**Background**

Panel workshops cut cabinet parts from full sheets in two or three shifts. They need a CNC router machining centre that loads one sheet, cuts it with several tools and clears the table for the next. Each workshop runs its machines itself and pays for their repairs, so a stopped machine must run again the same day. About 150 machines a year are planned.

**Goals**

- Table of the 1300 × 2500 mm class. It takes 1220 × 2440 mm sheets up to 35 mm thick and cuts round all four edges with cutters up to 20 mm.
- Twelve tools, changed automatically. The workshops own ISO 30 holders, up to 5 kg with cutter and 85 mm from gauge line to tip.
- At least 8 kW at the cutter and 16,000 rpm.
- Rapid moves at 50 m/min over the sheet; cutting feeds of 12 m/min anywhere on the sheet.
- Parts true to 0.2 mm.
- Vacuum hold-down at 0.8 bar, also for part sheets.
- The cut sheet and its dust leave the table without being lifted.
- Parts that wear or fail can be replaced singly with hand tools.

**Constraints**

- The workshop's outfeed table, 1300 × 2500 mm with its top 818 mm above the floor, butts against the rear. It offers a contact that is closed when it is in place and empty.
- Floor area 3.2 × 5.6 m with doors shut, outfeed excluded; height 2.6 m; mass 3,000 kg.
- The table carries 4,000 N.
- Supply 380 V three-phase, 24 kW; air at 6 bar; extraction hoses of 140 and 110 mm bore.
- Electrical equipment to IEC 60204-1.
- The maker saws, laser-cuts, bends, welds, stress-relieves, turns, grinds, paints and mills up to 2.5 m. Suppliers offer castings, forgings, extrusions, mouldings, routed panels and standard machine parts.

**Design reasoning**

**What the sheet asks of the axes**

The cutter must pass every edge by at least 10 mm. I give X 1,380 mm of travel and Y 2,890 mm. With the sheet at x = ±610 and y = 285 to 2,725, the spindle's centre runs from x = −680 to 700 and y = −140 to 2,750, so the tightest overrun is 25 mm, at the far end.

The cutting load I design for is rated spindle torque on an 8 mm cutter: 4.8 N m / 0.004 m = 1,200 N. I size the drives and the beam for that.

**Move the gantry, not the table**

A moving table 2,520 mm long with 2,890 mm of travel sweeps 5,410 mm. It would run through the place where the outfeed must butt. A gantry on a fixed bed needs 3,300 mm and leaves the rear edge still, so the gantry moves.

The beam is a 200 × 300 × 10 steel tube on uprights 1,670 mm apart. Pushed along Y by 1,200 N at midspan, it bends FL³/48EI = 0.009 mm, with I = 6.4 × 10⁷ mm⁴. The guides, the bolted joints and the head will give more than the beam.

**A straight track on a bed that can't be milled**

The bed is longer than the 2.5 m our mills take. Milling it whole elsewhere would send every bed out and back. Instead it is welded from sawn S235 tube and stress-relieved, and the rail and rack seats are separate flats, none longer than 1,680 mm, milled loose. One levelled jig holds them while 2 mm of steel-filled epoxy sets under them. The screws pass through into the tube.

The beam, 2,066 mm long, does fit. Its pads are welded on and milled afterwards.

**Racks for the long axes, a screw for the short one**

Whirling limits a 40 mm ball screw over 3 m to about 15.1 × 10⁷ × 35 / 3,000² = 590 rpm. With a 40 mm lead that is 24 m/min, under half the target. Y therefore runs on module 2 helical racks. A screw would still do for X, but X gets the same drive, so that one set of spares fits all three. A 1.5 kW servo, a 10:1 planetary gearbox and a 30-tooth pinion give 200 mm a pinion turn, or 60 m/min at 3,000 rpm.

- **Force on X and Y:** each drive gives 4.8 × 10 × 0.92 / 0.0318 = 1,390 N continuously, and 4,050 N at peak. X has one drive, Y one on each leg so that the gantry isn't dragged from one side.
- **Acceleration:** the moving gantry is estimated at 570 kg without tools and 630 kg with twelve of 5 kg, so 3 m/s² takes 1,890 N of the 2,780 N that Y has.
- **Z:** a 25 × 10 ball screw gives 2,710 N. Slide and tool weigh about 540 N and need 0.9 N m at the screw; the motor's brake holds 8 N m.

Size 30 rails carry the gantry, and size 25 rails carry the carriage and the slide. All three gearboxes sit on slotted plates with a jack screw, so a fitter can replace one and set the mesh again.

**Twelve tools that travel with the spindle**

A row of tools at the end of the bed costs a trip of up to 2.9 m and back for each change. A carousel on the carriage puts up to 12 × 5 = 60 kg on X, whose moving mass is about 145 kg. I hang a straight bar with twelve forks at 100 mm pitch under the beam. A cylinder slides it 250 mm forward to the spindle line, and X picks the fork.

The price is working height: cutters in the rack hang 47 mm above the spoilboard. Twelve 5 kg tools alone load each aluminium arm with 294 N × 385 mm = 113 N m at its front guide block. That is 38 MPa on the arm alone, at a rail screw. Its droop has to be measured.

**Clearing the table with the same gantry**

A separate sweeper would need its own stroke of nearly 2.9 m. A blade behind the spindle borrows the Y drive instead. Two guided cylinders lower it from 52 mm above the spoilboard to 2 mm. It starts 9 mm in front of the sheet and ends at y = 3,166. A 35 mm MDF sheet weighs about 78 kg and drags 0.3 × 78 × 9.81 = 230 N.

The work steps down from 826 to 820 to 818 mm, over a slotted grate that drops the dust into an extracted trough. The blade comes down only if the outfeed's contact is closed. The vacuum pump stands beside the bed's rear corner, since the outfeed takes the floor behind.

**Holding full and part sheets**

A phenolic table is routed into six gasketed zones, each with its own valve, under an MDF spoilboard held by nylon screws that a cutter can meet safely. Two pins and two fingers locate the sheet, then drop.

Eight 100 × 100 × 8 cross members lie across the bed: seven carry the table, the eighth the dust trough behind it. If one took the whole 4,000 N through the inner bearers, it would see 2,000 N × 308 mm = 616 N m, about 8 MPa.

**Processes for 150 a year**

- **Frames:** sawn tube and laser-cut plate, welded; on the gantry, faces that locate other parts are machined after welding.
- **Head:** 6061 plates, mostly milled in two set-ups, for low moving mass.
- **Covers, hood and cabinet:** laser-cut and bent sheet, mostly 1.9 mm, which asks for straight bends and open corners that can be welded.
- **Bought:** the spindle (9 kW, 18,000 rpm, ISO 30), guides, racks, servos, cylinders, chains and switchgear, so that a workshop can reorder them.

**Cables, oil and stopping**

Cables run from the cabinet straight across the floor to one plug on the bed, then through a chain for each axis. The pump has a cable of its own, which goes on under the bed. Between cabinet and bed they make a bundle 30 mm high, over which people would trip. They need a ramped steel cover. Lying loose, it could slide underfoot, so how to fasten it to the floor or the machine has still to be worked out. One oil pump feeds the twelve main guide blocks, the ball nut and a felt wick at each pinion.

An emergency stop first brakes the axes and vents the air. After 0.5 s it removes servo torque and the Z brake closes; the inverter follows after 6 s. The vacuum stays on, so that the work doesn't fly.

On X and Y, a sensor holds the speed to 15 m/min over the last 148 mm. An unbraked gantry with all its tools then brings ½ × 630 × 0.25² = 20 J to two rubber buffers.

**Building and repairing**

The bed is welded and its pads bedded; then come rails, racks, vacuum pipes and table. The gantry is squared, and its dowel holes are reamed through both pieces. Drives, Z screw, tool rack and hood are built on the bench and fitted as units. Each zone valve has a union below and a clipped hose above, so it comes out alone.

**Check against the brief**

The model that follows has no fence, no cable cover, no cleared rear, no limit on the joint electrical load and no longer travel; the first four, the drives' play, which is still to be worked out, and the buyer's answers on rapids and tool length hold up its release.

- **Table, sheet and edges:** met in table size and overrun, missed for 35 mm sheets with 85 mm tools; the table is 1,300 × 2,520 mm. In the workshops' own holders the cutter stands out 38 mm below its collet nut, with 36 mm of flutes. It cuts through 35 mm and 0.5 mm into the spoilboard, with 38 − 35.5 = 2.5 mm left under the nut. Standing out 35 mm, it would let the nut rub on the sheet, and 28 mm flutes would end 7.5 mm below the sheet's top. Every cutter for such sheets has to be set so. That tool is 88 mm long, 3 mm more than the 85 mm that the brief gives for the workshops' tools, and in the rack it clears a 35 mm sheet by 12 mm. Does the buyer accept 88 mm tools for the thickest sheets?
- **Twelve tools:** met in number and length; changing 5 kg tools is to be tested.
- **Cutting power and speed:** met, 9 kW and 18,000 rpm against 8 kW and 16,000 rpm.
- **Rapids:** missed near the ends. 60 m/min holds over most of the sheet, but strips of 78 mm at the left, 58 mm at the right and 123 mm at the rear are limited to 15 m/min. Does the buyer accept that, or pay for 136 mm more travel on X and 123 mm on Y?
- **Feed of 12 m/min:** met everywhere, since even those strips allow 15 m/min.
- **Parts to 0.2 mm:** to be tested. The mesh has 0.12 mm of backlash, the gearboxes add their own play and the encoders sit on the motors, so this is the tightest target. The play of mesh and gearbox together has to be worked out before release.
- **Hold-down at 0.8 bar:** to be tested through the spoilboard, above all with small parts.
- **Unloading:** missed until the outfeed fits. Without its contact the blade stays up, and parts come off by hand. The blade's reach is enough to clear the table, though the sheet's last 84 mm stays on the grate. A narrow part lying wholly there stops short of the outfeed, and how to carry it on has to be worked out. The blade passes 2 mm above the spoilboard, so how well it clears fine dust is to be tested.
- **Outfeed:** missed. The trough's collar comes out 33 mm under its top, so only a thin overhanging edge would fit. The collar, the pump's hose, the air inlet and the outfeed's socket must move from the rear to the sides, below the gantry's drives, on ways still to be worked out. The pump's cable lies bare beside the hose behind the bed, and needs a cover on its new way too; the stop buttons must move to the outside of the fence, clear of the gantry's legs. The outfeed's legs must still stand 50 mm in from its edge, since the rear panel reaches that far past the grate.
- **Table load:** met when spread over the table, since even a single cross member would see only 8 MPa, and S235 yields at 235 MPa; the whole load on one spot of the phenolic is to be tested.
- **Floor and height:** met without the fence, about 3.1 × 5.1 m, counting the X chain's loop at the right end of its travel, and 2.32 m, against 3.2 × 5.6 m and 2.6 m.
- **Mass:** estimated at 2,700 kg, to be weighed.
- **Supply:** missed at full load. Motor ratings add up to 22.5 kW at the shafts, or about 26 kW from the mains at 85% efficiency, so 24 kW holds only if they don't all run at full load together. Spindle and pump take 19.4 kW of it, so the controller must hold the servos and all else to the other 4.6 kW. Air at 6 bar is to be tested at the drawbar and the cylinders, with the losses in filter and valves. The extraction bores are met, with one 140 mm and three 110 mm collars.
- **Single replacement:** met in layout; access is to be tried, and the longest repair timed to see that it ends the same day.
- **IEC 60204-1:** to be tested on the electrical equipment.
- **Guarding:** missed. The machine has no fence of its own, so people can walk into the gantry's path. It must come with a fence, locked gates and light curtains for loading and for unloading at the outfeed, which the gantry overhangs; their distances have to be worked out from the stopping times and may take more floor than allowed.

design.py (build123d, millimetres) builds the pieces and their assembly, and ends with product, the parts list, where each made piece names the folder of its shop programs. Its other words: bodies: what moves as one, the first standing still; joins: how the copies of a body hold; joints: a tree, each at 0 in the pose drawn; stops: copies that meet at the end of a range; couples: gears, screws, belts and cables; springs: their two ends; cables: drawn only; order: each copy with the way it comes from, and how far; show: about six seconds of the product at work; carries: the load of its use; yearly: how many are made in a year; spec: the ratings, loads, sizes and flows of such a product; drives: what moves each axis; tools: tool points with their payload; unit: two parts of one bought reducer or screw; tolerances: datums, sizes and fits that matter, by piece. Part 1 of 6:

FILE: design.py
"""Three-axis gantry router, 1300 x 2500 class, with a twelve-fork tool rack under the beam."""

import math
from collections import defaultdict, namedtuple

from build123d import *


# ---------------------------------------------------------------- stock and standard parts
SKIN, STOUT = 1.9, 3.04  # 14 and 11 gauge sheet
PLATE_5, PLATE_6, PLATE_10, PLATE_13, PLATE_16, PLATE_19 = 4.76, 6.35, 9.53, 12.7, 15.88, 19.05
BEND_R = {SKIN: 2, STOUT: 3.5, PLATE_5: 5, PLATE_6: 8}
Thread = namedtuple("Thread", "pitch core clear head counterbore key")
METRIC = {
    3: Thread(0.5, 2.5, 3.4, 5.5, 6.5, 2.5),
    4: Thread(0.7, 3.3, 4.5, 7, 8.5, 3),
    5: Thread(0.8, 4.2, 5.5, 8.5, 9.5, 4),
    6: Thread(1, 5, 6.6, 10, 11, 5),
    8: Thread(1.25, 6.8, 9, 13, 14, 6),
    10: Thread(1.5, 8.5, 11, 16, 18, 8),
    12: Thread(1.75, 10.2, 13.5, 18, 20, 10),
    16: Thread(2, 14, 17.5, 24, 26, 14),
    24: Thread(3, 21, 26, 36, 40, 19),
}
BUTTON_HEADS = {5: (9.5, 2.75, 3), 6: (10.5, 3.3, 4)}  # across, high, key
SUNK_HEADS = {5: (11.2, 3), 8: (17.92, 5)}  # across, key
CHEESE_HEAD = (13, 5, 2)  # M8 to ISO 1207: across, high, slot
WASHER = (8.4, 16, 1.6)  # M8: bore, outside, thickness
NUTS = {4: (7, 3.2), 6: (10, 5.2), 8: (13, 6.8), 24: (36, 21.5)}  # across flats, high

# Profile rail guides: the rail, its screws, then the block
Guide = namedtuple("Guide", "rail_w rail_h pitch screw seat height width length across along thread depth flanged")
HGW30 = Guide(28, 26, 80, 8, 14, 42, 90, 97, 72, 52, 10, 14, True)
HGH25 = Guide(23, 22, 60, 6, 13, 40, 48, 84, 35, 35, 6, 8, False)
HGW25 = Guide(23, 22, 60, 6, 13, 36, 70, 84, 57, 45, 8, 12, True)
HGH20 = Guide(20, 17.5, 60, 5, 9, 30, 44, 77, 32, 36, 5, 6, False)
RAIL_SHOULDER, RACK_SHOULDER = 4, 3  # a rail or rack is clamped against its shoulder while its screws are tightened

# ---------------------------------------------------------------- travels
Y_TRAVEL, X_TRAVEL, Z_TRAVEL = (-125, 2765), (0, 1380), (-250, 0)
RACK_STROKE, HOOD_STROKE, PUSHER_STROKE, PIN_STROKE, FINGER_STROKE = 250, 100, 50, 40, 15
RACK_CYLINDER_STROKE = RACK_STROKE + 10  # two stop screws end the rack's travel, within the cylinder's cushion
PUSHER_TRAVEL = (-PUSHER_STROKE / 2, PUSHER_STROKE / 2)  # the blade's edge goes from 52 over the spoilboard, above the racked cutters, down to 2
# The control's soft limits end each travel. On X and Y the leading sensor meets its flag 148 before that, and holds the drive to 250 mm/s.
# Past the end the trailing sensor trips and the axis brakes within 5; unbraked, the gantry brings 9 J to each buffer.
TO_SWITCH, TO_BUFFER, TO_SLEEVE = 2, 10, 5
BUFFER_L, BUFFER_STUD, SENSOR_GAP = 20, 10, 2

# ---------------------------------------------------------------- bed
BED_L, BED_HALF = 3300, 708
BED_MID = BED_L / 2
PANEL_Z, PANEL_RETURN, DECK_DEPTH = (130, 655), 90, 235
RETURN_STEP = (56, 592)  # the returns end before the buffer brackets and under the Y blocks
FRONT_SLOT, FRONT_SLOT_X, FRONT_SLOT_Z = (178, 28), 574, 387
MEMBER_W, MEMBER_L, MEMBER_WALL = 200, 3280, 10  # side members
MEMBER_X = BED_HALF - MEMBER_W / 2
LOWER_Z, UPPER_Z = (130, 210), (458, 558)
POST_W, POST_Y = 160, [BED_MID + 750 * k for k in range(-2, 3)]
TIE_W, TIE_Z, TUBE_WALL, TRAY_ARM_WALL = 120, 285, 8, 6
CROSS_W, CROSS_L, CROSS_Y = 100, 1224, [300 + 400 * k for k in range(8)]
BEARER_W, BEARER_H, BEARER_X = 80, 120, (200, 600)
BEARER_FRONT, BEARER_REAR = 239, (2760, 3250)  # inner, outer
BEARER_Z = UPPER_Z[1] + CROSS_W
BEARER_SIDE = BEARER_X[1] + BEARER_W / 2
FOOT_X, FOOT_L, FOOT_T, FOOT_Z, CHEEK_Y, LEVELLER_X = (480, 760), 260, 25, 14, 110, 722
SKIRT_L, SKIRT_TOP, SKIRT_Y = 1556, 511, (870, 2430)
SKIRT_SLOT, SKIRT_SLOT_PITCH, SKIRT_SLOT_Z = (360, 22), 520, 228
SKIRT_SCREW_PITCH, SKIRT_SCREW_Z = 718, (170, 489)  # the outermost upper screws also hold the Y flags
HATCH, HATCH_Y, HATCH_Z = (556, 146), 2782, 365
STRIP_L, STRIP_Y, STRIP_Z, STRIP_EDGE = 1600, (849, 2451), 656, 748
APRON_HALF, APRON_Z = 651, (659, 795)
TROUGH_Y, TROUGH_FLOOR, TROUGH_PORT = (2790, 3240), 662, (300, 730)
GRATE_Y, GRATE_TOP, GRATE_X, GRATE_SLOT = (2762, 3250), 820, (600, 630), (180, 12)  # the work slides over it and the dust falls through
Y_RAIL_X, Y_RAIL_L, Y_PAD, Y_PAD_LS = 672, MEMBER_L, (40, 10), (1680, 1600)
# The bed is longer than any machine in the shop, so its pads are milled loose. Clamped to one levelled jig by their seats and shoulders,
# they are bedded on the welded frame in steel-filled epoxy, which takes up its distortion; the screws go through them into the tube
BEDDING = 2
Y_RAIL_Z = UPPER_Z[1] + BEDDING + Y_PAD[1]
Y_RACK_L, Y_RACK_PAD, Y_RACK_TOP, Y_RACK_PAD_Z = 3000, (35, 8), 543, 530
FLAG, FLAG_T, FLAG_HOLES = (180, 22), 7, 72  # the sensors reach a flag, but not the steel behind it
ANGLE, ANGLE_W, ANGLE_HOLES, ANGLE_EYE = (60, 10), 36, (21, 46), 45  # rod lug and buffer brackets
Y_CHAIN_X, Y_TRAY_Y, TRAY_ARM_Y = -835, (1600, 3420), (2050, 2900)
TRAY_W, TRAY_H = 136, 50
BED_WAY, BEARER_WAY, AIR_INLET = 1810, (2100, 34), 400  # where cables and air pass
FLOOR_TURN = 1350  # where the cables on the floor rise to the bed's plug
STOP_BOX_AT, STOP_BOX_H = (560, 600), 76  # on the rear panel, 170 from all that the gantry carries past
# The floor behind the bed is kept for the workshop's outfeed table or conveyor, 1300 x 2500, whose top butts against the grate and lies 2 under it.
OUTFEED_SOCKET_AT = (-400, 520)  # on the rear panel, for its ready contact, without which the pusher stays up

# ---------------------------------------------------------------- table and vacuum
TABLE_W, TABLE_Y, TABLE_T = 1300, (240, 2760), 30
TABLE_Z = BEARER_Z + BEARER_H
TABLE_TOP = TABLE_Z + TABLE_T
SPOILBOARD, GRID_MID = (1290, 2480, 18), 1510
SPOILBOARD_GRIP, SPOILBOARD_PITCH = 8, 360  # 5 may be skimmed off above its nylon screws
SHEET_CORNER = (-610, 285)  # against the stops, a 1220 x 2440 sheet covers all six zones, and the spindle goes 25 past its far end
GRID_PITCH, GRID_CELLS, GROOVE = 75, (16, 5), (25.4 * 3 / 8, 7)
GASKET = 10  # square foam cord in the outer groove of each zone, squeezed 30 %
ZONES, ZONE_PITCH = 6, 410
ZONE_Y = [GRID_MID + ZONE_PITCH * (k - (ZONES - 1) / 2) for k in range(ZONES)]
PORT_Y = [y + GRID_PITCH / 2 for y in ZONE_Y]
PORT_D, PORT_SOCKET = 44, 12
MAIN_D, BRANCH_D, MAIN_Z = 75, 50, 400  # PVC pipes to ISO 1452
TEE_REACH, SOCKET, VALVE_Z, VALVE_H, SOLENOID_Z = 70, 30, 515, 130, 55
UNION_END, UNION_FLANGE, UNION_THREAD = (58, 35), (63, 6), (65.7, 2.309, 16)  # G 2 1/4: diameter, pitch, length
ZONE_PIPE_L = 56
PUMP_X, PUMP_TERMINAL = -1400, (-440, 110, 380)  # the pump stands left of the bed, clear of the gantry and of the work that is pushed off
PUMP_HOSE_R, PUMP_HOSE_SLOPES = 230, (45, 60)  # its hose bends down to the floor, passes under the Y chain's loop and rises again
PUMP_Y = BED_L + 10 + PUMP_HOSE_R
MAIN_ENDS, MAIN_WALL, BRANCH_WALL, GLUE_GAP = (70, 3210), 3.6, 3, 0.2
PIN_D, PIN_BORE, PIN_ROD, PIN_OFFSET, PIN_Z = 20, 25, 12, 22, 692
FRONT_PIN_Y, SIDE_PIN_Y = SHEET_CORNER[1] - PIN_D / 2, (700, 2300)
FINGER_W, FINGER_T, FINGER_Z = 30, 10, TABLE_TOP + 2  # the side stops reach in over the table, in notches of the spoilboard

# ---------------------------------------------------------------- rack drives, alike on X and Y
MODULE, TEETH, HELIX, PRESSURE = 2, 30, 19.53, 20
TOOTH_PITCH = 200 / TEETH  # 200 mm a turn
PITCH_R = TOOTH_PITCH * TEETH / math.tau
FLANK = math.atan(math.tan(math.radians(PRESSURE)) / math.cos(math.radians(HELIX)))
BACKLASH = 0.12
RACK_W, RACK_BACK, RACK_HOLE, RACK_HOLE_PITCH = 24, 22, 14, 125
PINION_W, PINION_Z, RACK_Z, SHAFT_D, KEY = 26, -41, -43, 25, (8, 7, 18)  # z from the gearbox's flange; key to DIN 6885
RATIO, GEARBOX_W, GEARBOX_L, GEARBOX_PILOT = 10, 115, 115, 80
SERVO_W, SERVO_PILOT, SERVO_SHAFT, SERVO_HOLES, SERVO_FLANGE = 110, 95, 19, 92, 12  # 110 servo flange, bolt circle 130
SERVO_L, BRAKE_L, ENCODER_L = 150, 55, 40
GEAR_PLATE, GEAR_SLOTS, CARRIER_T, CARRIER_BORE = (190, 124, 10), (156, 70), 15, 90
CARRIER_FACE = -GEAR_PLATE[2] - CARRIER_T
JACK, JACK_Y, JACK_Z, MESH_RANGE = (50, 16, 16), -76, -3.5, 6
SWITCH, SWITCH_X = (36, 24, 28), 75
GUARD, GUARD_BORE, GUARD_GAP = (110, 82, 25), 84, 4  # round each pinion, too close to the rack for a finger
WICK_D, WICK_Z, WICK_WAY = 11, -38, (70, -78)  # a felt wick oils each pinion
OIL_BAR, OIL_PITCH, OIL_NIPPLE, OIL_WAY = (92, 16, 12), 13, 26, 13.5  # metering distributors
HANGER_WAY, SHELF_WAY = (56, 85), (44, 262)

# ---------------------------------------------------------------- gantry
LEG_Y, Y_BLOCK_SPAN = 330, 250
BLOCK_PLATE_X, BLOCK_PLATE_L, BLOCK_PLATE_T = (620, 925), 356, 25
BLOCK_PLATE_Z = Y_RAIL_Z + HGW30.height
FLANGE_Z = BLOCK_PLATE_Z + BLOCK_PLATE_T
Y_DRIVE_X = BED_HALF + BEDDING + Y_RACK_PAD[1] + RACK_W / 2 - RACK_Z
Y_DRIVE_Z = Y_RACK_TOP - RACK_BACK - PITCH_R
HANGER_W, HANGER_DROP = 210, 94
COVER_X, COVER_Z, COVER_WINDOW = (722, 990), (465, 657), (890, 524)
UPRIGHT_W, UPRIGHT_X, UPRIGHT_Y = 150, 835, 375
FOOT_FLANGE, TOP_FLANGE, BEAM_SEAT, BEAM_BOLTS_AT = (160, 330), (290, 180), (284, 168), (234, 110)
GUSSET, GUSSET_X = (125, 345), 888
FLANGE_T, BEAM_SEAT_T = 17, 10  # as faced after welding: the legs as a pair, the seats with the rail pads
DOWEL_D, DOWEL_L, DOWEL_HOLE = 10, 26, 9.98  # reamed through both pieces once the gantry is square
FOOT_HOLES_X, FOOT_HOLES_Y = (-50, -15, 20), 144  # bolt, dowel, bolt
BEAM_X, BEAM_Y, BEAM_Z, BEAM_WALL = (-988, 1078), (280, 480), (1040, 1340), 10
BEAM_L, BEAM_W, BEAM_H = (high - low for low, high in (BEAM_X, BEAM_Y, BEAM_Z))
BEAM_MID_X, BEAM_MID_Y, BEAM_MID_Z = (sum(limits) / 2 for limits in (BEAM_X, BEAM_Y, BEAM_Z))
UPRIGHT_Z = (FLANGE_Z + FLANGE_T, BEAM_Z[0] - BEAM_SEAT_T - FLANGE_T)
X_RAIL_Z, X_RAIL_L, X_PAD = (1105, 1305), 1800, (40, 10)
X_RAIL_Y = BEAM_Y[0] - X_PAD[1]
X_RACK_L, X_RACK_X, X_RACK_Y, X_RACK_PAD, X_RACK_PAD_Y = 1640, -10, 360, (25, 8), 16
DRIP_Y, DRIP_LIP = (250, 320), 38
X_TRAY_X, X_TRAY_Z = (-760, 1070), 1220
X_CHAIN_Y = BEAM_Y[1] + TRAY_W / 2
VALVE_X = [25 * k - 62.5 for k in range(4)]  # air valves for drawbar, hood, pusher and tool rack

# ---------------------------------------------------------------- tool rack and pusher
FORKS, FORK_PITCH, FORK_Y, FORK_T = 12, 100, 235, 12
FORK_X = [FORK_PITCH * (k - (FORKS - 1) / 2) for k in range(FORKS)]
BAR_HALF, BAR_Y, BAR_Z = 600, (268, 385), (925, 945)
ARM_X, ARM_Y, ARM_W, ARM_T, ARM_TAIL = 215, (325, 765), 50, 20, 65  # the tail behind the rail carries a stop
RACK_RAIL_Z = BAR_Z[1] + ARM_T
RACK_HANGER, RACK_HANGER_Y, RACK_BLOCK_SPAN = (104, 170), 420, 100
RACK_CYLINDER_Y, CYLINDER_ANGLE, CYLINDER_BOSS = 440, (90, 8), (30, 18)  # boss to ISO 15552
RACK_ROD_Z = BAR_Z[1] + ANGLE_EYE
GAUGE_D, TAPER_L, GROOVE_D, GROOVE_Z, HOLDER_L = 31.75, 48, 44, -10, 50  # ISO 30 taper, 7:24; ER32 nut
CUTTER_D, CUTTER_L, CUTTER_OUT = 8, 70, 38  # the nut stays clear of a sheet 35 thick
TOOL_L = HOLDER_L + CUTTER_OUT
FORK_GAUGE_Z = BAR_Z[1] + FORK_T / 2 - GROOVE_Z
PUSHER_HALF, PUSHER_Y, PUSHER_Z = 645, (393, 625), (860, 916)
PUSHER_LIP, STRIP_BRUSH = 893, (15, 25)  # the rear wall passes over work 40 thick, and a brush closes the gap
BLADE, BLADE_Z, BLADE_SLOT = (2 * PUSHER_HALF, 56, 5), 881, 5  # it is let down as the spoilboard wears
PUSHER_LIFT_X, PUSHER_PORT = 595, (95, 555)
LIFT_PLATE_Z, LIFT_BODY_Z = (31, 180), (41, 148)  # heights over the pusher

# ---------------------------------------------------------------- head; x from the spindle
HEAD_X, HEAD_HALF, HEAD_T = -680, 130, 25
CARRIAGE_BACK = X_RAIL_Y - HGH25.height
CARRIAGE_FRONT = CARRIAGE_BACK - HEAD_T
CARRIAGE_Z = (1078, 1614)
CARRIAGE_MID = sum(CARRIAGE_Z) / 2
GUIDE_X, X_DRIVE_X = 85, -110
X_DRIVE_Z = BEAM_Z[1] + X_RACK_PAD[1] + RACK_W / 2 - RACK_Z
SHELF_X, SHELF_BACK = (-215, HEAD_HALF), 486
SHELF_Z = (X_DRIVE_Z + CARRIER_FACE, X_DRIVE_Z - GEAR_PLATE[2])
RIB, RIB_X = (15, 240, 45), (8, 118)
RISER_X, RISER_T, Z_RAIL_L, Z_BLOCK_Z = (70, HEAD_HALF), 50, 540, (1380, 1515)
Z_RAIL_RUNOUT = 20  # more rail below the screws than above, for the lower blocks while the stop sleeve gives
Z_RAIL_Y = CARRIAGE_FRONT - RISER_T
SLIDE_BACK = Z_RAIL_Y - HGW25.height
SLIDE_FRONT = SLIDE_BACK - HEAD_T
SLIDE_Z, SADDLE_HALF = (1230, 1560), 120  # the pull studs of racked tools pass under slide and saddle
SADDLE_Z = (SLIDE_Z[0], 1450)
SADDLE_FRONT = SLIDE_FRONT - HEAD_T
SPINDLE_Y, NOSE_Z, SPINDLE_W, BARREL_D = -15, 1150, 140, 120  # at the foot of Z the cutter is 14 into the spoilboard and 4 above the table
SPINDLE_BODY, SPINDLE_GLANDS, SPINDLE_PORTS = (155, 409), (337, 372), (422, 445)  # heights from the nose
GLAND_OUT = 95  # in front of the spindle's axis
SCREW_Y, SCREW_D, SCREW_LEAD, SCREW_END_D = 162, 25, 10, 15
BEARING, BEARING_LIP = (20, 47, 14), 3  # 7204 and 6204
THRUST_SEAT = 2 * BEARING[2] - 0.4  # the pair stands proud, so that the cap clamps its outer rings
NUT_D, NUT_L, NUT_FLANGE, NUT_CIRCLE = 40, 58, (62, 12), 51  # DIN 69051 nut
NUT_HOUSING_HALF, NUT_HOUSING_Z = 39, (1425, 1475)
TAIL_BLOCK_Z, TAIL_BEARING_Z, TAIL_SEAT = (1085, 1115), 1098, 18
TAIL_BLOCK_HALF = GUIDE_X - HGW25.width / 2 - 3  # the lower Z blocks come down on both sides of it
TOP_FRONT, TOP_Z = 92, CARRIAGE_Z[1] + 40
MOUNT, MOUNT_BORE, PILOT_SEAT = (156, SERVO_W, 85), 76, 5
CAP, CAP_SEAT = (MOUNT_BORE - 0.04, 10), 4  # the cap sits in the top plate and in the mount, and so centres the motor on the screw
HUB_D, HUB_L, HUB_Z, JAW_GAP = 40, 25, 9, 16  # jaw coupling, size 19
HEAD_COVER_Z = (1616, 2055)
MAST_BACK = CARRIAGE_BACK + PLATE_6
BOOM_X, BOOM_BACK, BOOM_Z = (-150, HEAD_HALF), 640, (1745, 1905)
BOX_X, BOX_Y, BOX_TOPS, BOX_R = (-55, 265), (420, 570), (2215, 2135), 40
BOX_HOLE, MAST_HOLE, SENSOR_WAY = (40, 520), (80, 1850), 45  # cable ways
DECK_Z, DECK_T, COLLAR_L, COLLAR_WALL = 1730, PLATE_6, 90, 2
MAIN_BORE, SIDE_BORE, CUFF, HOSE_WALL, HOSE_RIB, HOSE_PITCH, STRETCH = 140, 110, 36, 2, 2.5, 22, 0.4
HOOD_HOSE_L = 840  # free length between the cuffs, which are 715 apart at the foot of Z; with Z up the folds close
MAIN_COLLAR, SIDE_COLLAR, FASCIA_Y = (50, -150), (-220, -110), -185
STAKE, STAKE_X = (8, 150), (-260, -90)
SHROUD_HALF, SHROUD_FRONT, SHROUD_FACE_Z, SHROUD_FOOT_Z = 81, -165, (1390, 1500), (1392, 1440)  # the spindle's cover; the hood rises between its cheeks
SHROUD_Z, SHROUD_WINDOW, SHROUD_SLOT, SHROUD_WAY = (1205, 1550), (120, 70), (-135, 1326), (-141, 1485)
HOOD_HALF, HOOD_Z, HOOD_H, BRUSH_BORE, BRUSH_H = 76, 1128, 60, 136, 60
HOOD_LIFT_X, HOOD_LIFT_Y, LUG = 104, 15, (32, 10)
LID_AT, LID_TILT, LID_HALF, DUCT_BENDS, DUCT_END = (-205, 85), 25, 86, (88, 118), 15
SIDE_DUCT_L, SIDE_DUCT_Y, SIDE_SPIGOT_X, SPIGOT_L = 250, (-44, HOOD_HALF), -190, 40

# ---------------------------------------------------------------- cable chains
MOTOR_D, ENCODER_D, HEAVY_D, MULTICORE_D, LEAD_D, AIR_D = 9, 7, 13, 11, 4, 6  # cables and air lines
MAINS_D, FEED_D = 18, 15  # 4 x 10 and 4 x 6 mm2; HEAVY_D is 4 x 4 and MOTOR_D is 4 x 1.5
Chain = namedtuple("Chain", "width height pitch")
WIDE_CHAIN, SLIM_CHAIN, CHAIN_PLATE = Chain(100, 50, 68), Chain(62, 34, 40), 4
Z_CHAIN_X, Z_CHAIN_Y, Z_CHAIN_TOP, Z_CHAIN_RISES = -110, (25, 395), 2305, (170, 85)  # half the Z stroke of straight chain stands over the fixed end
X_CHAIN_END, X_CHAIN_TURN, X_CHAIN_R = (HEAD_HALF + 90, 1815), 415, 182
Y_CHAIN_END, Y_CHAIN_ANCHOR, Y_CHAIN_TURN, Y_BRACKET_Z = 620, 1940, 2020, 690

# ---------------------------------------------------------------- cabinet; from the middle of its front, on the floor
CABINET_AT, CAB_HALF, CAB_DEPTH, CAB_Z, CAB_R = (-1395, -1020), 340, 930, (90, 1780), 40
ROOF_SEAM, CAB_FLANGE, CAB_FLOOR = 1700, 20, PLATE_6
CONSOLE, CONSOLE_Z, CONSOLE_R, CONSOLE_OUT = (670, 640), 1345, 25, 30
WELL, WELL_Y = (550, 570), 20
SCREEN, SCREEN_Z, STUD_D = (435, 245), 1404, 4
BUTTON_PITCH, BUTTON_Z, BUTTON_HOLE = 82, 1112, 22.5  # IEC 60947 panel hole
BUTTON_X = [BUTTON_PITCH * (k - 2.5) for k in range(6)]
KEY_TRAY, KEY_TRAY_Z, KEY_TRAY_R = (640, 260), 950, 40
LENS, LENS_Z, VENT, VENT_Z = (50, 496), 688, 270, 260
DOOR_Y, DOOR_Z, DOOR_OUT, DOOR_LAP = (70, 860), (180, 1640), 22, 20
DOOR_SEAL, DOOR_GAP = (15, 5), 3.5  # the door's edge squeezes a foam strip by 30 %
MAINS_GLAND_D, EARTH_D, EARTH_LUG, DOOR_EARTH_AT = 25, 6, (26, 12, 1), (790, 300)
HINGE_AT, HINGE_Z, LOCK_AT = (-CAB_HALF - 14, DOOR_Y[1] + 22), (380, 1360), (115, 950)
STIFFENER, STIFFENER_HOLE, STIFFENER_Y = (30, 5), 17, (160, 830)
GEAR_PANEL, GEAR_PANEL_T, GEAR_PANEL_Z = (720, 1280), PLATE_5, 1000
BOARD, BOARD_AT, BOARD_HOLES, SPACER_L = (190, 90, 1.6), (140, 850), (180, 80), 12
TERMINAL_Y, CABLE_SLOT, CABLE_SLOT_R, CABLE_SLOT_AT = 30, (170, 70), 15, (170, 760)
PENDANT_AT, GLAND_AT, HOOK_AT, NOTICE_AT, NOTICE = (165, 1352), (105, 475), (75, 1462), (370, 1466), (204, 336)
# Switchgear: width, height, depth, and the places on the panel
SWITCHGEAR = {
    "Breaker": ((75, 130, 70), [(-280, 1500)]),
    "Mains filter": ((100, 190, 80), [(-160, 1500)]),
    "Servo breaker": ((54, 85, 72), [(-280, 620)]),
    "Spindle breaker": ((54, 85, 72), [(-200, 620)]),
    "Motor protector": ((45, 90, 80), [(-120, 620)]),
    "Control breaker": ((54, 85, 72), [(-40, 620)]),
    "Contactor": ((56, 90, 95), [(-40, 1500), (40, 1500), (120, 1500)]),
    "Safety relay": ((68, 100, 110), [(195, 1500)]),
    "Brake relay": ((24, 85, 72), [(40, 620)]),
    "Power supply": ((64, 125, 115), [(275, 1500)]),
    "Servo drive": ((85, 170, 180), [(-280 + 105 * k, 1190) for k in range(4)]),
    "Inverter": ((180, 280, 190), [(215, 1170)]),
    "Controller": ((240, 180, 80), [(-190, 850)]),
    "Braking resistor": ((60, 280, 40), [(280, 560)]),
    "Terminal rail": ((360, 50, 50), [(-60, 420)]),
    "Signal rail": ((360, 50, 50), [(-60, 512)]),
}


# ================================================================ places
def frame(origin, x=(1, 0, 0), z=(0, 0, 1)):
    return Plane(origin, x_dir=x, z_dir=z).location


def spot(place, *point):
    """A point of a placed piece, in the machine's frame."""
    return (place * Pos(*point)).position


def heading(place, way=(0, 0, 1)):
    return spot(place, *way) - place.position


def row(count, pitch, middle=0):
    return [middle + pitch * (k - (count - 1) / 2) for k in range(count)]


def grid(xs, ys, zs):
    xs, ys, zs = (v if isinstance(v, (list, tuple)) else [v] for v in (xs, ys, zs))
    return [(x, y, z) for x in xs for y in ys for z in zs]


def both(half, middle=0):
    return (middle - half, middle + half)


UP, DOWN, RIGHT, LEFT, BACK, FRONT = (0, 0, 1), (0, 0, -1), (1, 0, 0), (-1, 0, 0), (0, 1, 0), (0, -1, 0)
HERE = Location()
SIDES = [HERE, Pos(0, BED_L) * Rot(0, 0, 180)]  # right and left side of the bed
LEGS = [Pos(0, LEG_Y), Pos(0, LEG_Y) * Rot(0, 0, 180)]  # right and left leg of the gantry
HEAD = Pos(HEAD_X, 0)
CABINET = Pos(*CABINET_AT)

LOWER_MEMBERS = [side * frame((MEMBER_X, BED_MID, sum(LOWER_Z) / 2), z=FRONT) for side in SIDES]
UPPER_MEMBERS = [side * frame((MEMBER_X, BED_MID, sum(UPPER_Z) / 2), z=FRONT) for side in SIDES]
TIES = [frame((0, y, TIE_Z), BACK, RIGHT) for y in POST_Y]
INNER_BEARERS, OUTER_BEARERS = ([frame((s * x, (BEARER_FRONT + rear) / 2, BEARER_Z + BEARER_H / 2), z=FRONT) for s in (1, -1)] for x, rear in zip(BEARER_X, BEARER_REAR))
FEET = [side * Pos(0, y, FOOT_Z) for side in SIDES for y in POST_Y[::2]]
TRAY_ARMS = [frame((-730, y, LOWER_Z[0] - 25), BACK, RIGHT) for y in TRAY_ARM_Y]
Y_RAILS = [side * frame((Y_RAIL_X, BED_MID, Y_RAIL_Z), BACK) for side in SIDES]
Y_RAIL_PADS, SHORT_RAIL_PADS = ([rail * Pos(s * (Y_RAIL_L - length) / 2, 0) for rail in Y_RAILS] for length, s in zip(Y_PAD_LS, (-1, 1)))
Y_RACKS = [side * frame((Y_DRIVE_X + RACK_Z, BED_MID, Y_RACK_TOP - RACK_BACK), BACK, RIGHT) for side in SIDES]
Y_RACK_SEATS = [side * frame((BED_HALF + BEDDING + Y_RACK_PAD[1], BED_MID, Y_RACK_PAD_Z), BACK, RIGHT) for side in SIDES]
Y_RACK_PADS = [seat * Pos(x, 0) for seat in Y_RACK_SEATS for x in both(Y_RACK_L / 4)]
STOP_PAST, FLAG_PAST = TO_BUFFER + BUFFER_L + ANGLE[1], FLAG[0] / 2 + TO_SWITCH - SWITCH_X  # from the end of a travel
Y_STOPS = [side * frame((BED_HALF, LEG_Y + end + s * (HANGER_W / 2 + STOP_PAST), Y_RACK_PAD_Z), (0, -s, 0), RIGHT) for side in SIDES for end, s in zip(Y_TRAVEL, (-1, 1))]
SKIRTS = [side * frame((BED_HALF, y, 0), BACK, RIGHT) for side in SIDES for y in SKIRT_Y]
HATCH_AT = frame((BED_HALF + SKIN, HATCH_Y, HATCH_Z), BACK, RIGHT)
STRIPS = [side * Pos(0, y) for side in SIDES for y in STRIP_Y]
Y_FLAGS = [side * frame((BED_HALF + SKIN, LEG_Y + end + past, SKIRT_SCREW_Z[1]), BACK, RIGHT) for side in SIDES for end, past in zip(Y_TRAVEL, both(FLAG_PAST))]
SKIRT_HOLES = grid(row(3, SKIRT_SCREW_PITCH), SKIRT_SCREW_Z, 0) + grid(both(SKIRT_SCREW_PITCH - FLAG_HOLES), SKIRT_SCREW_Z[1], 0)
PIPE_CLIPS = [Pos(0, y, TIE_Z + TIE_W / 2) for y in POST_Y if all(abs(y - port) > TEE_REACH + 15 for port in PORT_Y)]
ZONE_VALVES = [Pos(0, y, VALVE_Z) for y in PORT_Y]
ZONE_PIPES = [Pos(0, y, TABLE_Z + PORT_SOCKET - ZONE_PIPE_L) for y in PORT_Y]
PINS = [Pos(s * BEARER_X[0] + BEARER_W / 2, FRONT_PIN_Y, PIN_Z) for s in (1, -1)] + [frame((-BEARER_SIDE, y, PIN_Z), LEFT) for y in SIDE_PIN_Y]
FINGERS = [pin * Pos(PIN_OFFSET, 0, FINGER_Z - PIN_Z) for pin in PINS[2:]]
SETTER = frame((-BEARER_SIDE, 560, PIN_Z), LEFT)
TERMINAL_BOX = frame((BEARER_SIDE, 3130, PIN_Z))
STOP_BOXES = [frame((s * STOP_BOX_AT[0], BED_L, STOP_BOX_AT[1] - STOP_BOX_H / 2), BACK) for s in (1, -1)]
OUTFEED_SOCKET = frame((OUTFEED_SOCKET_AT[0], BED_L, OUTFEED_SOCKET_AT[1]), z=BACK)
PUMP = frame((PUMP_X, PUMP_Y, 0), BACK)
AIR_UNIT = Pos(MEMBER_X, HATCH_Y, UPPER_Z[0])
Y_TRAY = Pos(Y_CHAIN_X, 0, LOWER_Z[0])
CONNECTOR = Y_TRAY * Pos(0, 1700, STOUT)

Y_BLOCKS = [leg * frame((Y_RAIL_X, y, Y_RAIL_Z), BACK) for leg in LEGS for y in both(Y_BLOCK_SPAN / 2)]
DRIVES = [*(leg * frame((Y_DRIVE_X, 0, Y_DRIVE_Z), BACK, RIGHT) for leg in LEGS), HEAD * frame((X_DRIVE_X, X_RACK_Y + PITCH_R, X_DRIVE_Z), LEFT)]
SERVOS = [drive * Pos(0, 0, GEARBOX_L) for drive in DRIVES]
JACKS = [drive * Pos(0, JACK_Y, -GEAR_PLATE[2]) for drive in DRIVES]
FOOT_FLANGES = [leg * Pos(UPRIGHT_X, 0, FLANGE_Z) for leg in LEGS]
UPRIGHTS = [Pos(s * UPRIGHT_X, UPRIGHT_Y, sum(UPRIGHT_Z) / 2) for s in (1, -1)]
TOP_FLANGES = [Pos(s * UPRIGHT_X, BEAM_MID_Y, UPRIGHT_Z[1]) for s in (1, -1)]
FOOT_DOWELS = [flange * Pos(FOOT_HOLES_X[1], y) for flange in FOOT_FLANGES for y in both(FOOT_HOLES_Y)]
BEAM_DOWELS = [flange * Pos(x, 0) for flange in TOP_FLANGES for x in both(BEAM_BOLTS_AT[0] / 2)]
BEAM = frame((BEAM_MID_X, BEAM_MID_Y, BEAM_MID_Z), BACK, RIGHT)
BEAM_ENDS = [frame((x, BEAM_MID_Y, BEAM_MID_Z), (0, s, 0), (s, 0, 0)) for x, s in zip(BEAM_X[::-1], (1, -1))]
X_RAILS = [frame((0, X_RAIL_Y, z), z=FRONT) for z in X_RAIL_Z]
X_RAIL_PADS = [rail * Pos(BEAM_MID_X, 0) for rail in X_RAILS]
X_RACK = frame((X_RACK_X, X_RACK_Y, X_DRIVE_Z + RACK_Z), LEFT)
X_RACK_SEAT = X_RACK * Pos(0, X_RACK_PAD_Y, -RACK_W / 2)
X_STOPS = [frame((HEAD_X + end + edge + s * STOP_PAST, 450, BEAM_Z[1]), (-s, 0, 0)) for end, edge, s in zip(X_TRAVEL, SHELF_X, (-1, 1))]
X_FLAGS = [Pos(HEAD_X + X_DRIVE_X + end + past, X_RACK_Y + PITCH_R, BEAM_Z[1]) for end, past in zip(X_TRAVEL, both(FLAG_PAST))]
UPRIGHT_BACKS = [frame((s * UPRIGHT_X, UPRIGHT_Y + UPRIGHT_W / 2, 0), LEFT, BACK) for s in (1, -1)]
VALVE_ISLAND = frame((-360, BEAM_Y[1], 1120), LEFT, BACK)

FORK_PLACES = [Pos(x, FORK_Y, BAR_Z[1]) for x in FORK_X]
RACK_RAILS = [frame((x, sum(ARM_Y) / 2, RACK_RAIL_Z), BACK) for x in both(ARM_X)]
RACK_HANGERS = [Pos(x, RACK_HANGER_Y, RACK_RAIL_Z + HGH20.height) for x in both(ARM_X)]
RACK_BLOCKS = [frame((x, y, RACK_RAIL_Z), BACK) for x in both(ARM_X) for y in both(RACK_BLOCK_SPAN / 2, RACK_HANGER_Y)]
RACK_CYLINDER = frame((0, RACK_CYLINDER_Y, RACK_ROD_Z), LEFT, BACK)
CYLINDER_BRACKET = frame((0, RACK_CYLINDER_Y, BEAM_Z[0]), FRONT, DOWN)
ROD_LUG = frame((0, ARM_Y[0], BAR_Z[1]), BACK)
RACK_STOPS = [frame((x, ARM_Y[1] + ARM_TAIL - ANGLE[0], RACK_RAIL_Z), BACK) for x in both(ARM_X)]
RACK_STOP_FACE = RACK_HANGER_Y + RACK_HANGER[1] / 2 + RACK_STROKE  # set 5 either way until a fork stands under the spindle, then locked
BLADE_AT = frame((0, PUSHER_Y[0] + STOUT + BLADE[2], BLADE_Z), z=FRONT)
PUSHER_LIFTS = [Pos(x, BEAM_Y[1] + PLATE_6, PUSHER_Z[1]) for x in both(PUSHER_LIFT_X)]

X_BLOCKS = [HEAD * frame((x, X_RAIL_Y, z), z=FRONT) for z in X_RAIL_Z for x in both(GUIDE_X)]
RIBS = [HEAD * Pos(x, CARRIAGE_BACK, SHELF_Z[1]) for x in RIB_X]
RISERS = [HEAD * Pos(0, Z_RAIL_Y, CARRIAGE_MID) * Rot(0, a, 0) for a in (0, 180)]
Z_RAIL_SEATS = [HEAD * frame((x, Z_RAIL_Y, CARRIAGE_MID), UP, FRONT) for x in both(GUIDE_X)]
Z_RAILS = [place * Pos(-Z_RAIL_RUNOUT / 2, 0) for place in Z_RAIL_SEATS]
Z_BLOCKS = [HEAD * frame((x, Z_RAIL_Y, z), UP, FRONT) for x in both(GUIDE_X) for z in Z_BLOCK_Z]
SCREW_AXIS = HEAD * Pos(0, SCREW_Y)
SCREW_TOP = SCREW_AXIS * Pos(0, 0, TOP_Z)
THRUST_TOP = SCREW_TOP * Pos(0, 0, 2 * BEARING[2] - THRUST_SEAT - CAP_SEAT)
Z_BUFFER = HEAD * frame((0, SLIDE_FRONT + 14, CARRIAGE_Z[1]), z=DOWN)
BALL_NUT = SCREW_AXIS * Pos(0, 0, NUT_HOUSING_Z[1])
Z_SERVO = SCREW_TOP * Pos(0, 0, MOUNT[2]) * Rot(0, 0, -90)
RACK_SWITCHES = [drive * frame((x, 0, CARRIER_FACE), z=DOWN) for drive in DRIVES for x in both(SWITCH_X)]
Z_SWITCHES = [HEAD * frame((NUT_HOUSING_HALF + SENSOR_GAP + SWITCH[1] / 2, CARRIAGE_FRONT, edge + end + past), UP, FRONT) for edge, end, past in zip(NUT_HOUSING_Z, Z_TRAVEL, both(TO_SWITCH))]
SWITCHES = RACK_SWITCHES + Z_SWITCHES
GUARDS = [drive * Pos(0, 0, CARRIER_FACE - GUARD[2]) for drive in DRIVES]
OILERS = [*(drive * Pos(-10, HANGER_WAY[1], -GEAR_PLATE[2]) for drive in DRIVES[:2]), HEAD * frame((75, 330, SHELF_Z[1]), BACK), HEAD * frame((-HEAD_HALF, SLIDE_FRONT + HEAD_T / 2, 1420), UP, LEFT)]
SPINDLE = HEAD * Pos(0, SPINDLE_Y, NOSE_Z)
HOOD = HEAD * Pos(0, SPINDLE_Y, HOOD_Z)
HOOD_LIFTS = [HEAD * Pos(x, HOOD_LIFT_Y, HOOD_Z + HOOD_H) for x in both(HOOD_LIFT_X)]
HOOD_LUGS = [HEAD * Pos(x, HOOD_LIFT_Y, SADDLE_Z[1]) for x in both(HOOD_LIFT_X)]
BOX_TABS = [HEAD * frame((x + s * SKIN, BOX_Y[1], 2020), (s, 0, 0), BACK) for x, s in zip(BOX_X, (1, -1))]
HEAD_TERMINALS = HEAD * Pos(40, 452, BOOM_Z[1] + SKIN)
HOOD_LID = Pos(0, *LID_AT) * Rot(LID_TILT, 0, 0)
SPIGOTS = [HOOD * HOOD_LID * Pos(0, 0, STOUT), HOOD * Pos(SIDE_SPIGOT_X, sum(SIDE_DUCT_Y) / 2, HOOD_H)]
# Hose cuffs: z points from the hose's end into the hose
MAIN_CUFFS = [SPIGOTS[0] * Pos(0, 0, 6), HEAD * frame((*MAIN_COLLAR, DECK_Z - 8), z=DOWN), HEAD * Pos(*MAIN_COLLAR, DECK_Z + DECK_T + 8)]
SIDE_CUFFS = [SPIGOTS[1] * Pos(0, 0, 6), HEAD * frame((*SIDE_COLLAR, DECK_Z - 8), z=DOWN), HEAD * Pos(*SIDE_COLLAR, DECK_Z + DECK_T + 8), Pos(*PUSHER_PORT, PUSHER_Z[1] + COLLAR_L - CUFF + 2)]
ZONE_CUFFS = [(valve * Pos(0, 0, VALVE_H - CUFF), stub * frame((0, 0, CUFF), z=DOWN)) for valve, stub in zip(ZONE_VALVES, ZONE_PIPES)]
PUMP_CUFFS = (frame((0, MAIN_ENDS[1] - CUFF, MAIN_Z), z=BACK), PUMP * frame((0, CUFF - SOCKET, MAIN_Z), LEFT, FRONT))


def chain_lift(chain):
    """From the face that an end bracket is screwed to, up to the chain's pins."""
    return chain.height / 2 + CHAIN_PLATE


LANES = [(across, up) for across in row(6, 14) for up in both(8)]  # places side by side in a wide chain, and in the run along the floor
EARTH_LANE, PURGE_LANE, BED_LANE, PUMP_LANE = (-28, 0), (28, 0), (-49, 0), (-63, -8)
STOP_LANE, BRAKE_LANE, OIL_LANE = (-14, 0), (0, 0), (14, 0)
FLOOR_CABLES = {
    **dict(zip(LANES[:6] + LANES[10:], (MOTOR_D, ENCODER_D) * 4)), **dict.fromkeys([LANES[6], PUMP_LANE], HEAVY_D),
    **dict.fromkeys([*LANES[8:10], BED_LANE], MULTICORE_D), EARTH_LANE: EARTH_D, STOP_LANE: ENCODER_D, BRAKE_LANE: LEAD_D,
}
# Chain ends: on the face that they are screwed to, under the last pin; x points along the chain
Y_CHAIN_ENDS = [Y_TRAY * frame((0, Y_CHAIN_ANCHOR, STOUT), BACK), frame((Y_CHAIN_X, Y_CHAIN_END, Y_BRACKET_Z), BACK)]
X_CHAIN_ENDS = [Pos(HEAD_X + X_CHAIN_END[0] + X_TRAVEL[1] / 2, X_CHAIN_Y, X_TRAY_Z + STOUT), HEAD * Pos(X_CHAIN_END[0], X_CHAIN_Y, X_CHAIN_END[1] - chain_lift(WIDE_CHAIN))]
Z_CHAIN_POSTS = [HEAD * Pos(Z_CHAIN_X, y + chain_lift(SLIM_CHAIN), z) for y, z in zip(Z_CHAIN_Y, (SLIDE_Z[1], BOOM_Z[1]))]
Z_CHAIN_ENDS = [post * frame((0, 0, rise), UP, FRONT) for post, rise in zip(Z_CHAIN_POSTS, Z_CHAIN_RISES)]

CAB_FRONT = CABINET * frame((0, 0, 0), z=FRONT)  # x to the right, y up, z out of the face
CAB_REAR = CABINET * frame((0, CAB_DEPTH, 0), LEFT, BACK)
CAB_RIGHT = CABINET * frame((CAB_HALF, 0, 0), BACK, RIGHT)
WELL_FACE = CAB_FRONT * Pos(0, 0, -WELL_Y)
CONSOLE_TABS = [CAB_FRONT * frame((s * (CONSOLE[0] / 2 - SKIN), z, SKIN), (-s, 0, 0), DOWN) for s in (1, -1) for z in both(230, CONSOLE_Z)]
BUTTONS = [WELL_FACE * Pos(x, BUTTON_Z, SKIN) for x in BUTTON_X]
STIFFENERS = [CABINET * frame((CAB_HALF - SKIN - STIFFENER[0], y - STIFFENER_HOLE, GEAR_PANEL_Z), z=BACK) for y in STIFFENER_Y]
GEAR_FACE = CABINET * frame((CAB_HALF - SKIN - STIFFENER[0] - GEAR_PANEL_T, sum(STIFFENER_Y) / 2, 0), FRONT, LEFT)
GEAR = {name: [GEAR_FACE * Pos(*at) for at in places] for name, (_, places) in SWITCHGEAR.items()}
RELAY_BOARD = GEAR_FACE * Pos(*BOARD_AT, SPACER_L - GEAR_PANEL_T)
CASTORS = [CABINET * Pos(x, y, CAB_Z[0]) for x in both(CAB_HALF - 55) for y in (60, CAB_DEPTH - 60)]
FAN = CAB_FRONT * frame((0, VENT_Z, 0), z=DOWN)
OUTLET = CAB_REAR * Pos(0, 1540, SKIN)
ISOLATOR = CAB_REAR * Pos(-120, 1250, SKIN)
HINGES = [CABINET * Pos(*HINGE_AT, z) for z in HINGE_Z]
LOCK = CABINET * frame((-CAB_HALF - DOOR_OUT, *LOCK_AT), FRONT, LEFT)
MAINS_GLAND = CAB_REAR * Pos(-120, 260, SKIN)
GLANDS = [CAB_RIGHT * Pos(*GLAND_AT), frame((AIR_INLET, BED_L, MAIN_Z), z=BACK)]
PANEL_NUTS = [place * frame((0, 0, -grip), z=DOWN) for place, grip in [*((b, 2 * SKIN) for b in BUTTONS), *((p, SKIN) for p in (GLANDS[0], ISOLATOR, LOCK, GLANDS[1], OUTFEED_SOCKET))]]
# Earth lugs on bare metal, with x along the lug: cabinet floor, bed, beam, mast and door
EARTHS = [
    CABINET * Pos(0, 600, CAB_Z[0] + CAB_FLOOR),
    frame((-740, TRAY_ARM_Y[0] - 25, LOWER_Z[0] - 25), UP, FRONT),
    frame((-900, BEAM_Y[1], 1100), DOWN, BACK),
    HEAD * frame((0, MAST_BACK, 1715), UP, BACK),
    CABINET * frame((SKIN - CAB_HALF - DOOR_OUT, *DOOR_EARTH_AT), DOWN, RIGHT),
]


# ================================================================ screws
Studs = namedtuple("Studs", "d length places")


class Screws:
    """Like screws: where their heads bear and the way they point, in each of some places. grip: how far under the head a lock nut sits."""

    every = []

    def __init__(self, kind, d, length, points, way, places=(HERE,), grip=0):
        self.kind, self.d, self.length, self.points, self.way = kind, d, length, points, Vector(way)
        self.name = f"{kind} screw M{d}x{length}"
        self.sets = [[place * Plane(point, z_dir=-self.way).location for point in points] for place in places]
        self.places = [place for group in self.sets for place in group]
        self.first = 1 + sum(len(other.places) for other in Screws.every if other.name == self.name)
        self.nuts = [place * frame((0, 0, -grip), z=DOWN) for place in self.places if grip]
        self.first_nut = 1 + sum(len(other.nuts) for other in Screws.every)
        Screws.every.append(self)

    def copies(self, index):
        return [f"{self.name}-{self.first + index * len(self.points) + k}" for k in range(len(self.points))]

    def nut_copies(self, index):
        return [f"Lock nut M5-{self.first_nut + index * len(self.points) + k}" for k in range(len(self.points))]


def rail_screws(guide, length, screw_length, rails):
    return Screws("Cap", guide.screw, screw_length, grid(row(int((length - 20) // guide.pitch) + 1, guide.pitch), 0, guide.seat), DOWN, rails)


def block_screws(guide, grip, length, blocks):
    return Screws("Cap", guide.thread, length, grid(both(guide.along / 2), both(guide.across / 2), guide.height + grip), DOWN, blocks)


def rack_screws(length, seat, screw_length, racks):
    return Screws("Cap", 6, screw_length, grid(row(int((length - 20) // RACK_HOLE_PITCH) + 1, RACK_HOLE_PITCH), RACK_HOLE, seat), DOWN, racks)


def chain_screws(chain, ends, length=10, grip=0):
    return Screws("Sunk", 5, length, grid(-55, both(chain.width / 4), CHAIN_PLATE), DOWN, ends, grip)


# Screws in tapped holes of rails, racks, drives, gantry and head are set with medium-strength thread locker.
# bed
Y_RAIL_SCREWS = rail_screws(HGW30, Y_RAIL_L, 35, Y_RAILS)
Y_RACK_SCREWS = rack_screws(Y_RACK_L, 5, 35, Y_RACKS)
Y_STOP_SCREWS = Screws("Cap", 10, 20, grid(ANGLE_HOLES, 0, ANGLE[1]), DOWN, Y_STOPS)
PANEL_SCREWS = Screws("Button", 6, 12, grid(BED_HALF + SKIN, (60, BED_L - 60), SKIRT_SCREW_Z), LEFT, SIDES)
SKIRT_SCREWS = Screws("Button", 5, 10, [(BED_HALF + SKIN, mid + y, z) for mid in SKIRT_Y for y, z, _ in SKIRT_HOLES if all(math.dist((mid + y, z), tuple(flag.position)[1:]) > FLAG_HOLES for flag in Y_FLAGS)], LEFT, SIDES)
FLAG_SCREWS = Screws("Sunk", 5, 16, grid(both(FLAG_HOLES / 2), 0, FLAG_T), DOWN, Y_FLAGS + X_FLAGS)
HATCH_SCREWS = Screws("Cap", 6, 12, grid(both(HATCH[0] / 2 - 18), 0, SKIN), DOWN, [HATCH_AT])
STRIP_SCREWS = Screws("Button", 5, 10, grid(BEARER_SIDE + SKIN, row(3, 500), STRIP_Z + 23), LEFT, STRIPS)
TROUGH_SCREWS = Screws("Button", 5, 10, grid(BEARER_SIDE - BEARER_W - SKIN, both(170), 750), RIGHT, [Pos(0, sum(TROUGH_Y) / 2) * Rot(0, 0, a) for a in (0, 180)])
GRATE_SCREWS = Screws("Button", 5, 10, grid(both(GRATE_X[1] - 12), both(200, sum(GRATE_Y) / 2), TABLE_Z + SKIN), DOWN)
TABLE_SCREWS = Screws("Cap", 8, 30, grid([s * x for x in BEARER_X for s in (1, -1)], row(ZONES + 1, ZONE_PITCH, GRID_MID), TABLE_Z + 20), DOWN)
SPOILBOARD_SCREWS = Screws("Nylon", 8, 25, grid(row(4, SPOILBOARD_PITCH), [ZONE_Y[0] - 2 * GRID_PITCH, *row(ZONES - 1, ZONE_PITCH, GRID_MID), ZONE_Y[-1] + 2 * GRID_PITCH], TABLE_TOP + SPOILBOARD_GRIP), DOWN)

CLIP_SCREWS = Screws("Cap", 6, 16, grid(both(56), 0, 8), DOWN, PIPE_CLIPS)
PIN_SCREWS = Screws("Cap", 5, 16, grid(8, (28, 44), (8, 66)), LEFT, PINS)
FINGER_SCREWS = Screws("Cap", 5, 20, grid(0, both(8), FINGER_T), DOWN, FINGERS)
SETTER_SCREWS = Screws("Cap", 5, 16, grid(8, both(42), 30), LEFT, [SETTER, TERMINAL_BOX])
STOP_BOX_SCREWS = Screws("Cap", 5, 20, SETTER_SCREWS.points, LEFT, STOP_BOXES, 8 + SKIN)
AIR_UNIT_SCREWS = Screws("Cap", 6, 12, grid(0, both(95), -4), UP, [AIR_UNIT])
Y_TRAY_SCREWS = Screws("Button", 5, 10, grid(both(30), TRAY_ARM_Y, STOUT), DOWN, [Y_TRAY])
CONNECTOR_SCREWS = Screws("Cap", 5, 16, grid(both(40), 52, 5), DOWN, [CONNECTOR], 5 + STOUT)
FIXED_END_SCREWS = chain_screws(WIDE_CHAIN, [Y_CHAIN_ENDS[0], X_CHAIN_ENDS[0]], 16, CHAIN_PLATE + STOUT)
# rack drives
GEARBOX_SCREWS = Screws("Sunk", 8, 20, grid(both(SERVO_HOLES / 2), both(SERVO_HOLES / 2), -GEAR_PLATE[2]), UP, DRIVES)
PINION_SCREWS = Screws("Sunk", 8, 20, [(0, 0, PINION_Z - PINION_W / 2)], UP, DRIVES)
SERVO_SCREWS = Screws("Cap", 8, 25, grid(both(SERVO_HOLES / 2), both(SERVO_HOLES / 2), SERVO_FLANGE), DOWN, [*SERVOS, Z_SERVO])
SLOT_SCREWS = Screws("Cap", 8, 25, grid(both(GEAR_SLOTS[0] / 2), both(GEAR_SLOTS[1] / 2), WASHER[2]), DOWN, DRIVES)  # on washers that bridge the slots
JACK_BLOCK_SCREWS = Screws("Cap", 6, 30, grid(both(16), 0, JACK[2]), DOWN, JACKS)
JACK_SCREWS = Screws("Cap", 6, 30, [(0, -GEAR_PLATE[1] / 2 - 30, JACK_Z)], BACK, DRIVES)
SWITCH_SCREWS = Screws("Cap", 4, 25, grid(both(12), 0, 18), DOWN, SWITCHES)
GUARD_SCREWS = Screws("Sunk", 5, 35, grid(both(42), -44, 0), UP, GUARDS)
OILER_SCREWS = Screws("Cap", 5, 20, grid(both(40), 0, OIL_BAR[2]), DOWN, OILERS)
# gantry
Y_BLOCK_SCREWS = block_screws(HGW30, BLOCK_PLATE_T, 35, Y_BLOCKS)
HANGER_SCREWS = Screws("Sunk", 8, 40, grid(Y_DRIVE_X + CARRIER_FACE + CARRIER_T / 2, row(4, 56), FLANGE_Z), DOWN, LEGS)
FOOT_BOLTS = Screws("Cap", 12, 40, grid(FOOT_HOLES_X[::2], both(FOOT_HOLES_Y), FLANGE_T), DOWN, FOOT_FLANGES)
BEAM_BOLTS = Screws("Cap", 16, 40, grid(both(BEAM_BOLTS_AT[0] / 2), both(BEAM_BOLTS_AT[1] / 2), 0), UP, TOP_FLANGES)
COVER_SCREWS = Screws("Button", 5, 10, grid((800, 900), -BLOCK_PLATE_L / 2 - SKIN, 0), BACK, [leg * Pos(0, 0, BLOCK_PLATE_Z + BLOCK_PLATE_T / 2) * Rot(a, 0, 0) for leg in LEGS for a in (0, 180)])
X_RAIL_SCREWS = rail_screws(HGH25, X_RAIL_L, 20, X_RAILS)
X_RACK_SCREWS = rack_screws(X_RACK_L, 6, 25, [X_RACK])
X_STOP_SCREWS = Screws("Cap", 10, 20, Y_STOP_SCREWS.points, DOWN, X_STOPS)
BEAM_CAP_SCREWS = Screws("Cap", 8, 12, grid(both(75), both(80), PLATE_10 + SKIN), DOWN, BEAM_ENDS)
DRIP_SCREWS = Screws("Button", 5, 10, grid([*row(4, 420), 1030], DRIP_Y[1] - 12, BEAM_Z[0] - SKIN), UP)
X_TRAY_SCREWS = Screws("Button", 6, 12, grid(row(5, 420, sum(X_TRAY_X) / 2), BEAM_Y[1] + STOUT, X_TRAY_Z + 70), FRONT)
UPRIGHT_SCREWS = Screws("Cap", 6, 16, grid(both(35), 820, PLATE_6), DOWN, UPRIGHT_BACKS)
ISLAND_SCREWS = Screws("Cap", 5, 16, grid(both(88), 0, 8), DOWN, [VALVE_ISLAND])
MOVING_END_SCREWS = chain_screws(WIDE_CHAIN, [Y_CHAIN_ENDS[1], X_CHAIN_ENDS[1]])
# tool rack and pusher
FORK_SCREWS = Screws("Cap", 6, 16, grid(both(18), 62, 6), DOWN, FORK_PLACES)
ARM_SCREWS = Screws("Cap", 6, 35, grid([x for arm in both(ARM_X) for x in both(16, arm)], (ARM_Y[0] + 15, BAR_Y[1] - 15), BAR_Z[0]), UP)
RACK_RAIL_SCREWS = rail_screws(HGH20, ARM_Y[1] - ARM_Y[0], 20, RACK_RAILS)
RACK_BLOCK_SCREWS = block_screws(HGH20, 30, 35, RACK_BLOCKS)
RACK_HANGER_SCREWS = Screws("Cap", 8, 45, grid(both(39), (-25, 35), 10), UP, RACK_HANGERS)
CYLINDER_SCREWS = Screws("Cap", 6, 20, grid(both(16.25), both(16.25), -CYLINDER_ANGLE[1]), UP, [RACK_CYLINDER])  # ISO 15552, bore 32
CYLINDER_BRACKET_SCREWS = Screws("Cap", 8, 20, grid(60, both(30), CYLINDER_ANGLE[1]), DOWN, [CYLINDER_BRACKET])
ROD_SCREW = Screws("Cap", 6, 20, [(0, 0, ANGLE_EYE)], RIGHT, [ROD_LUG])
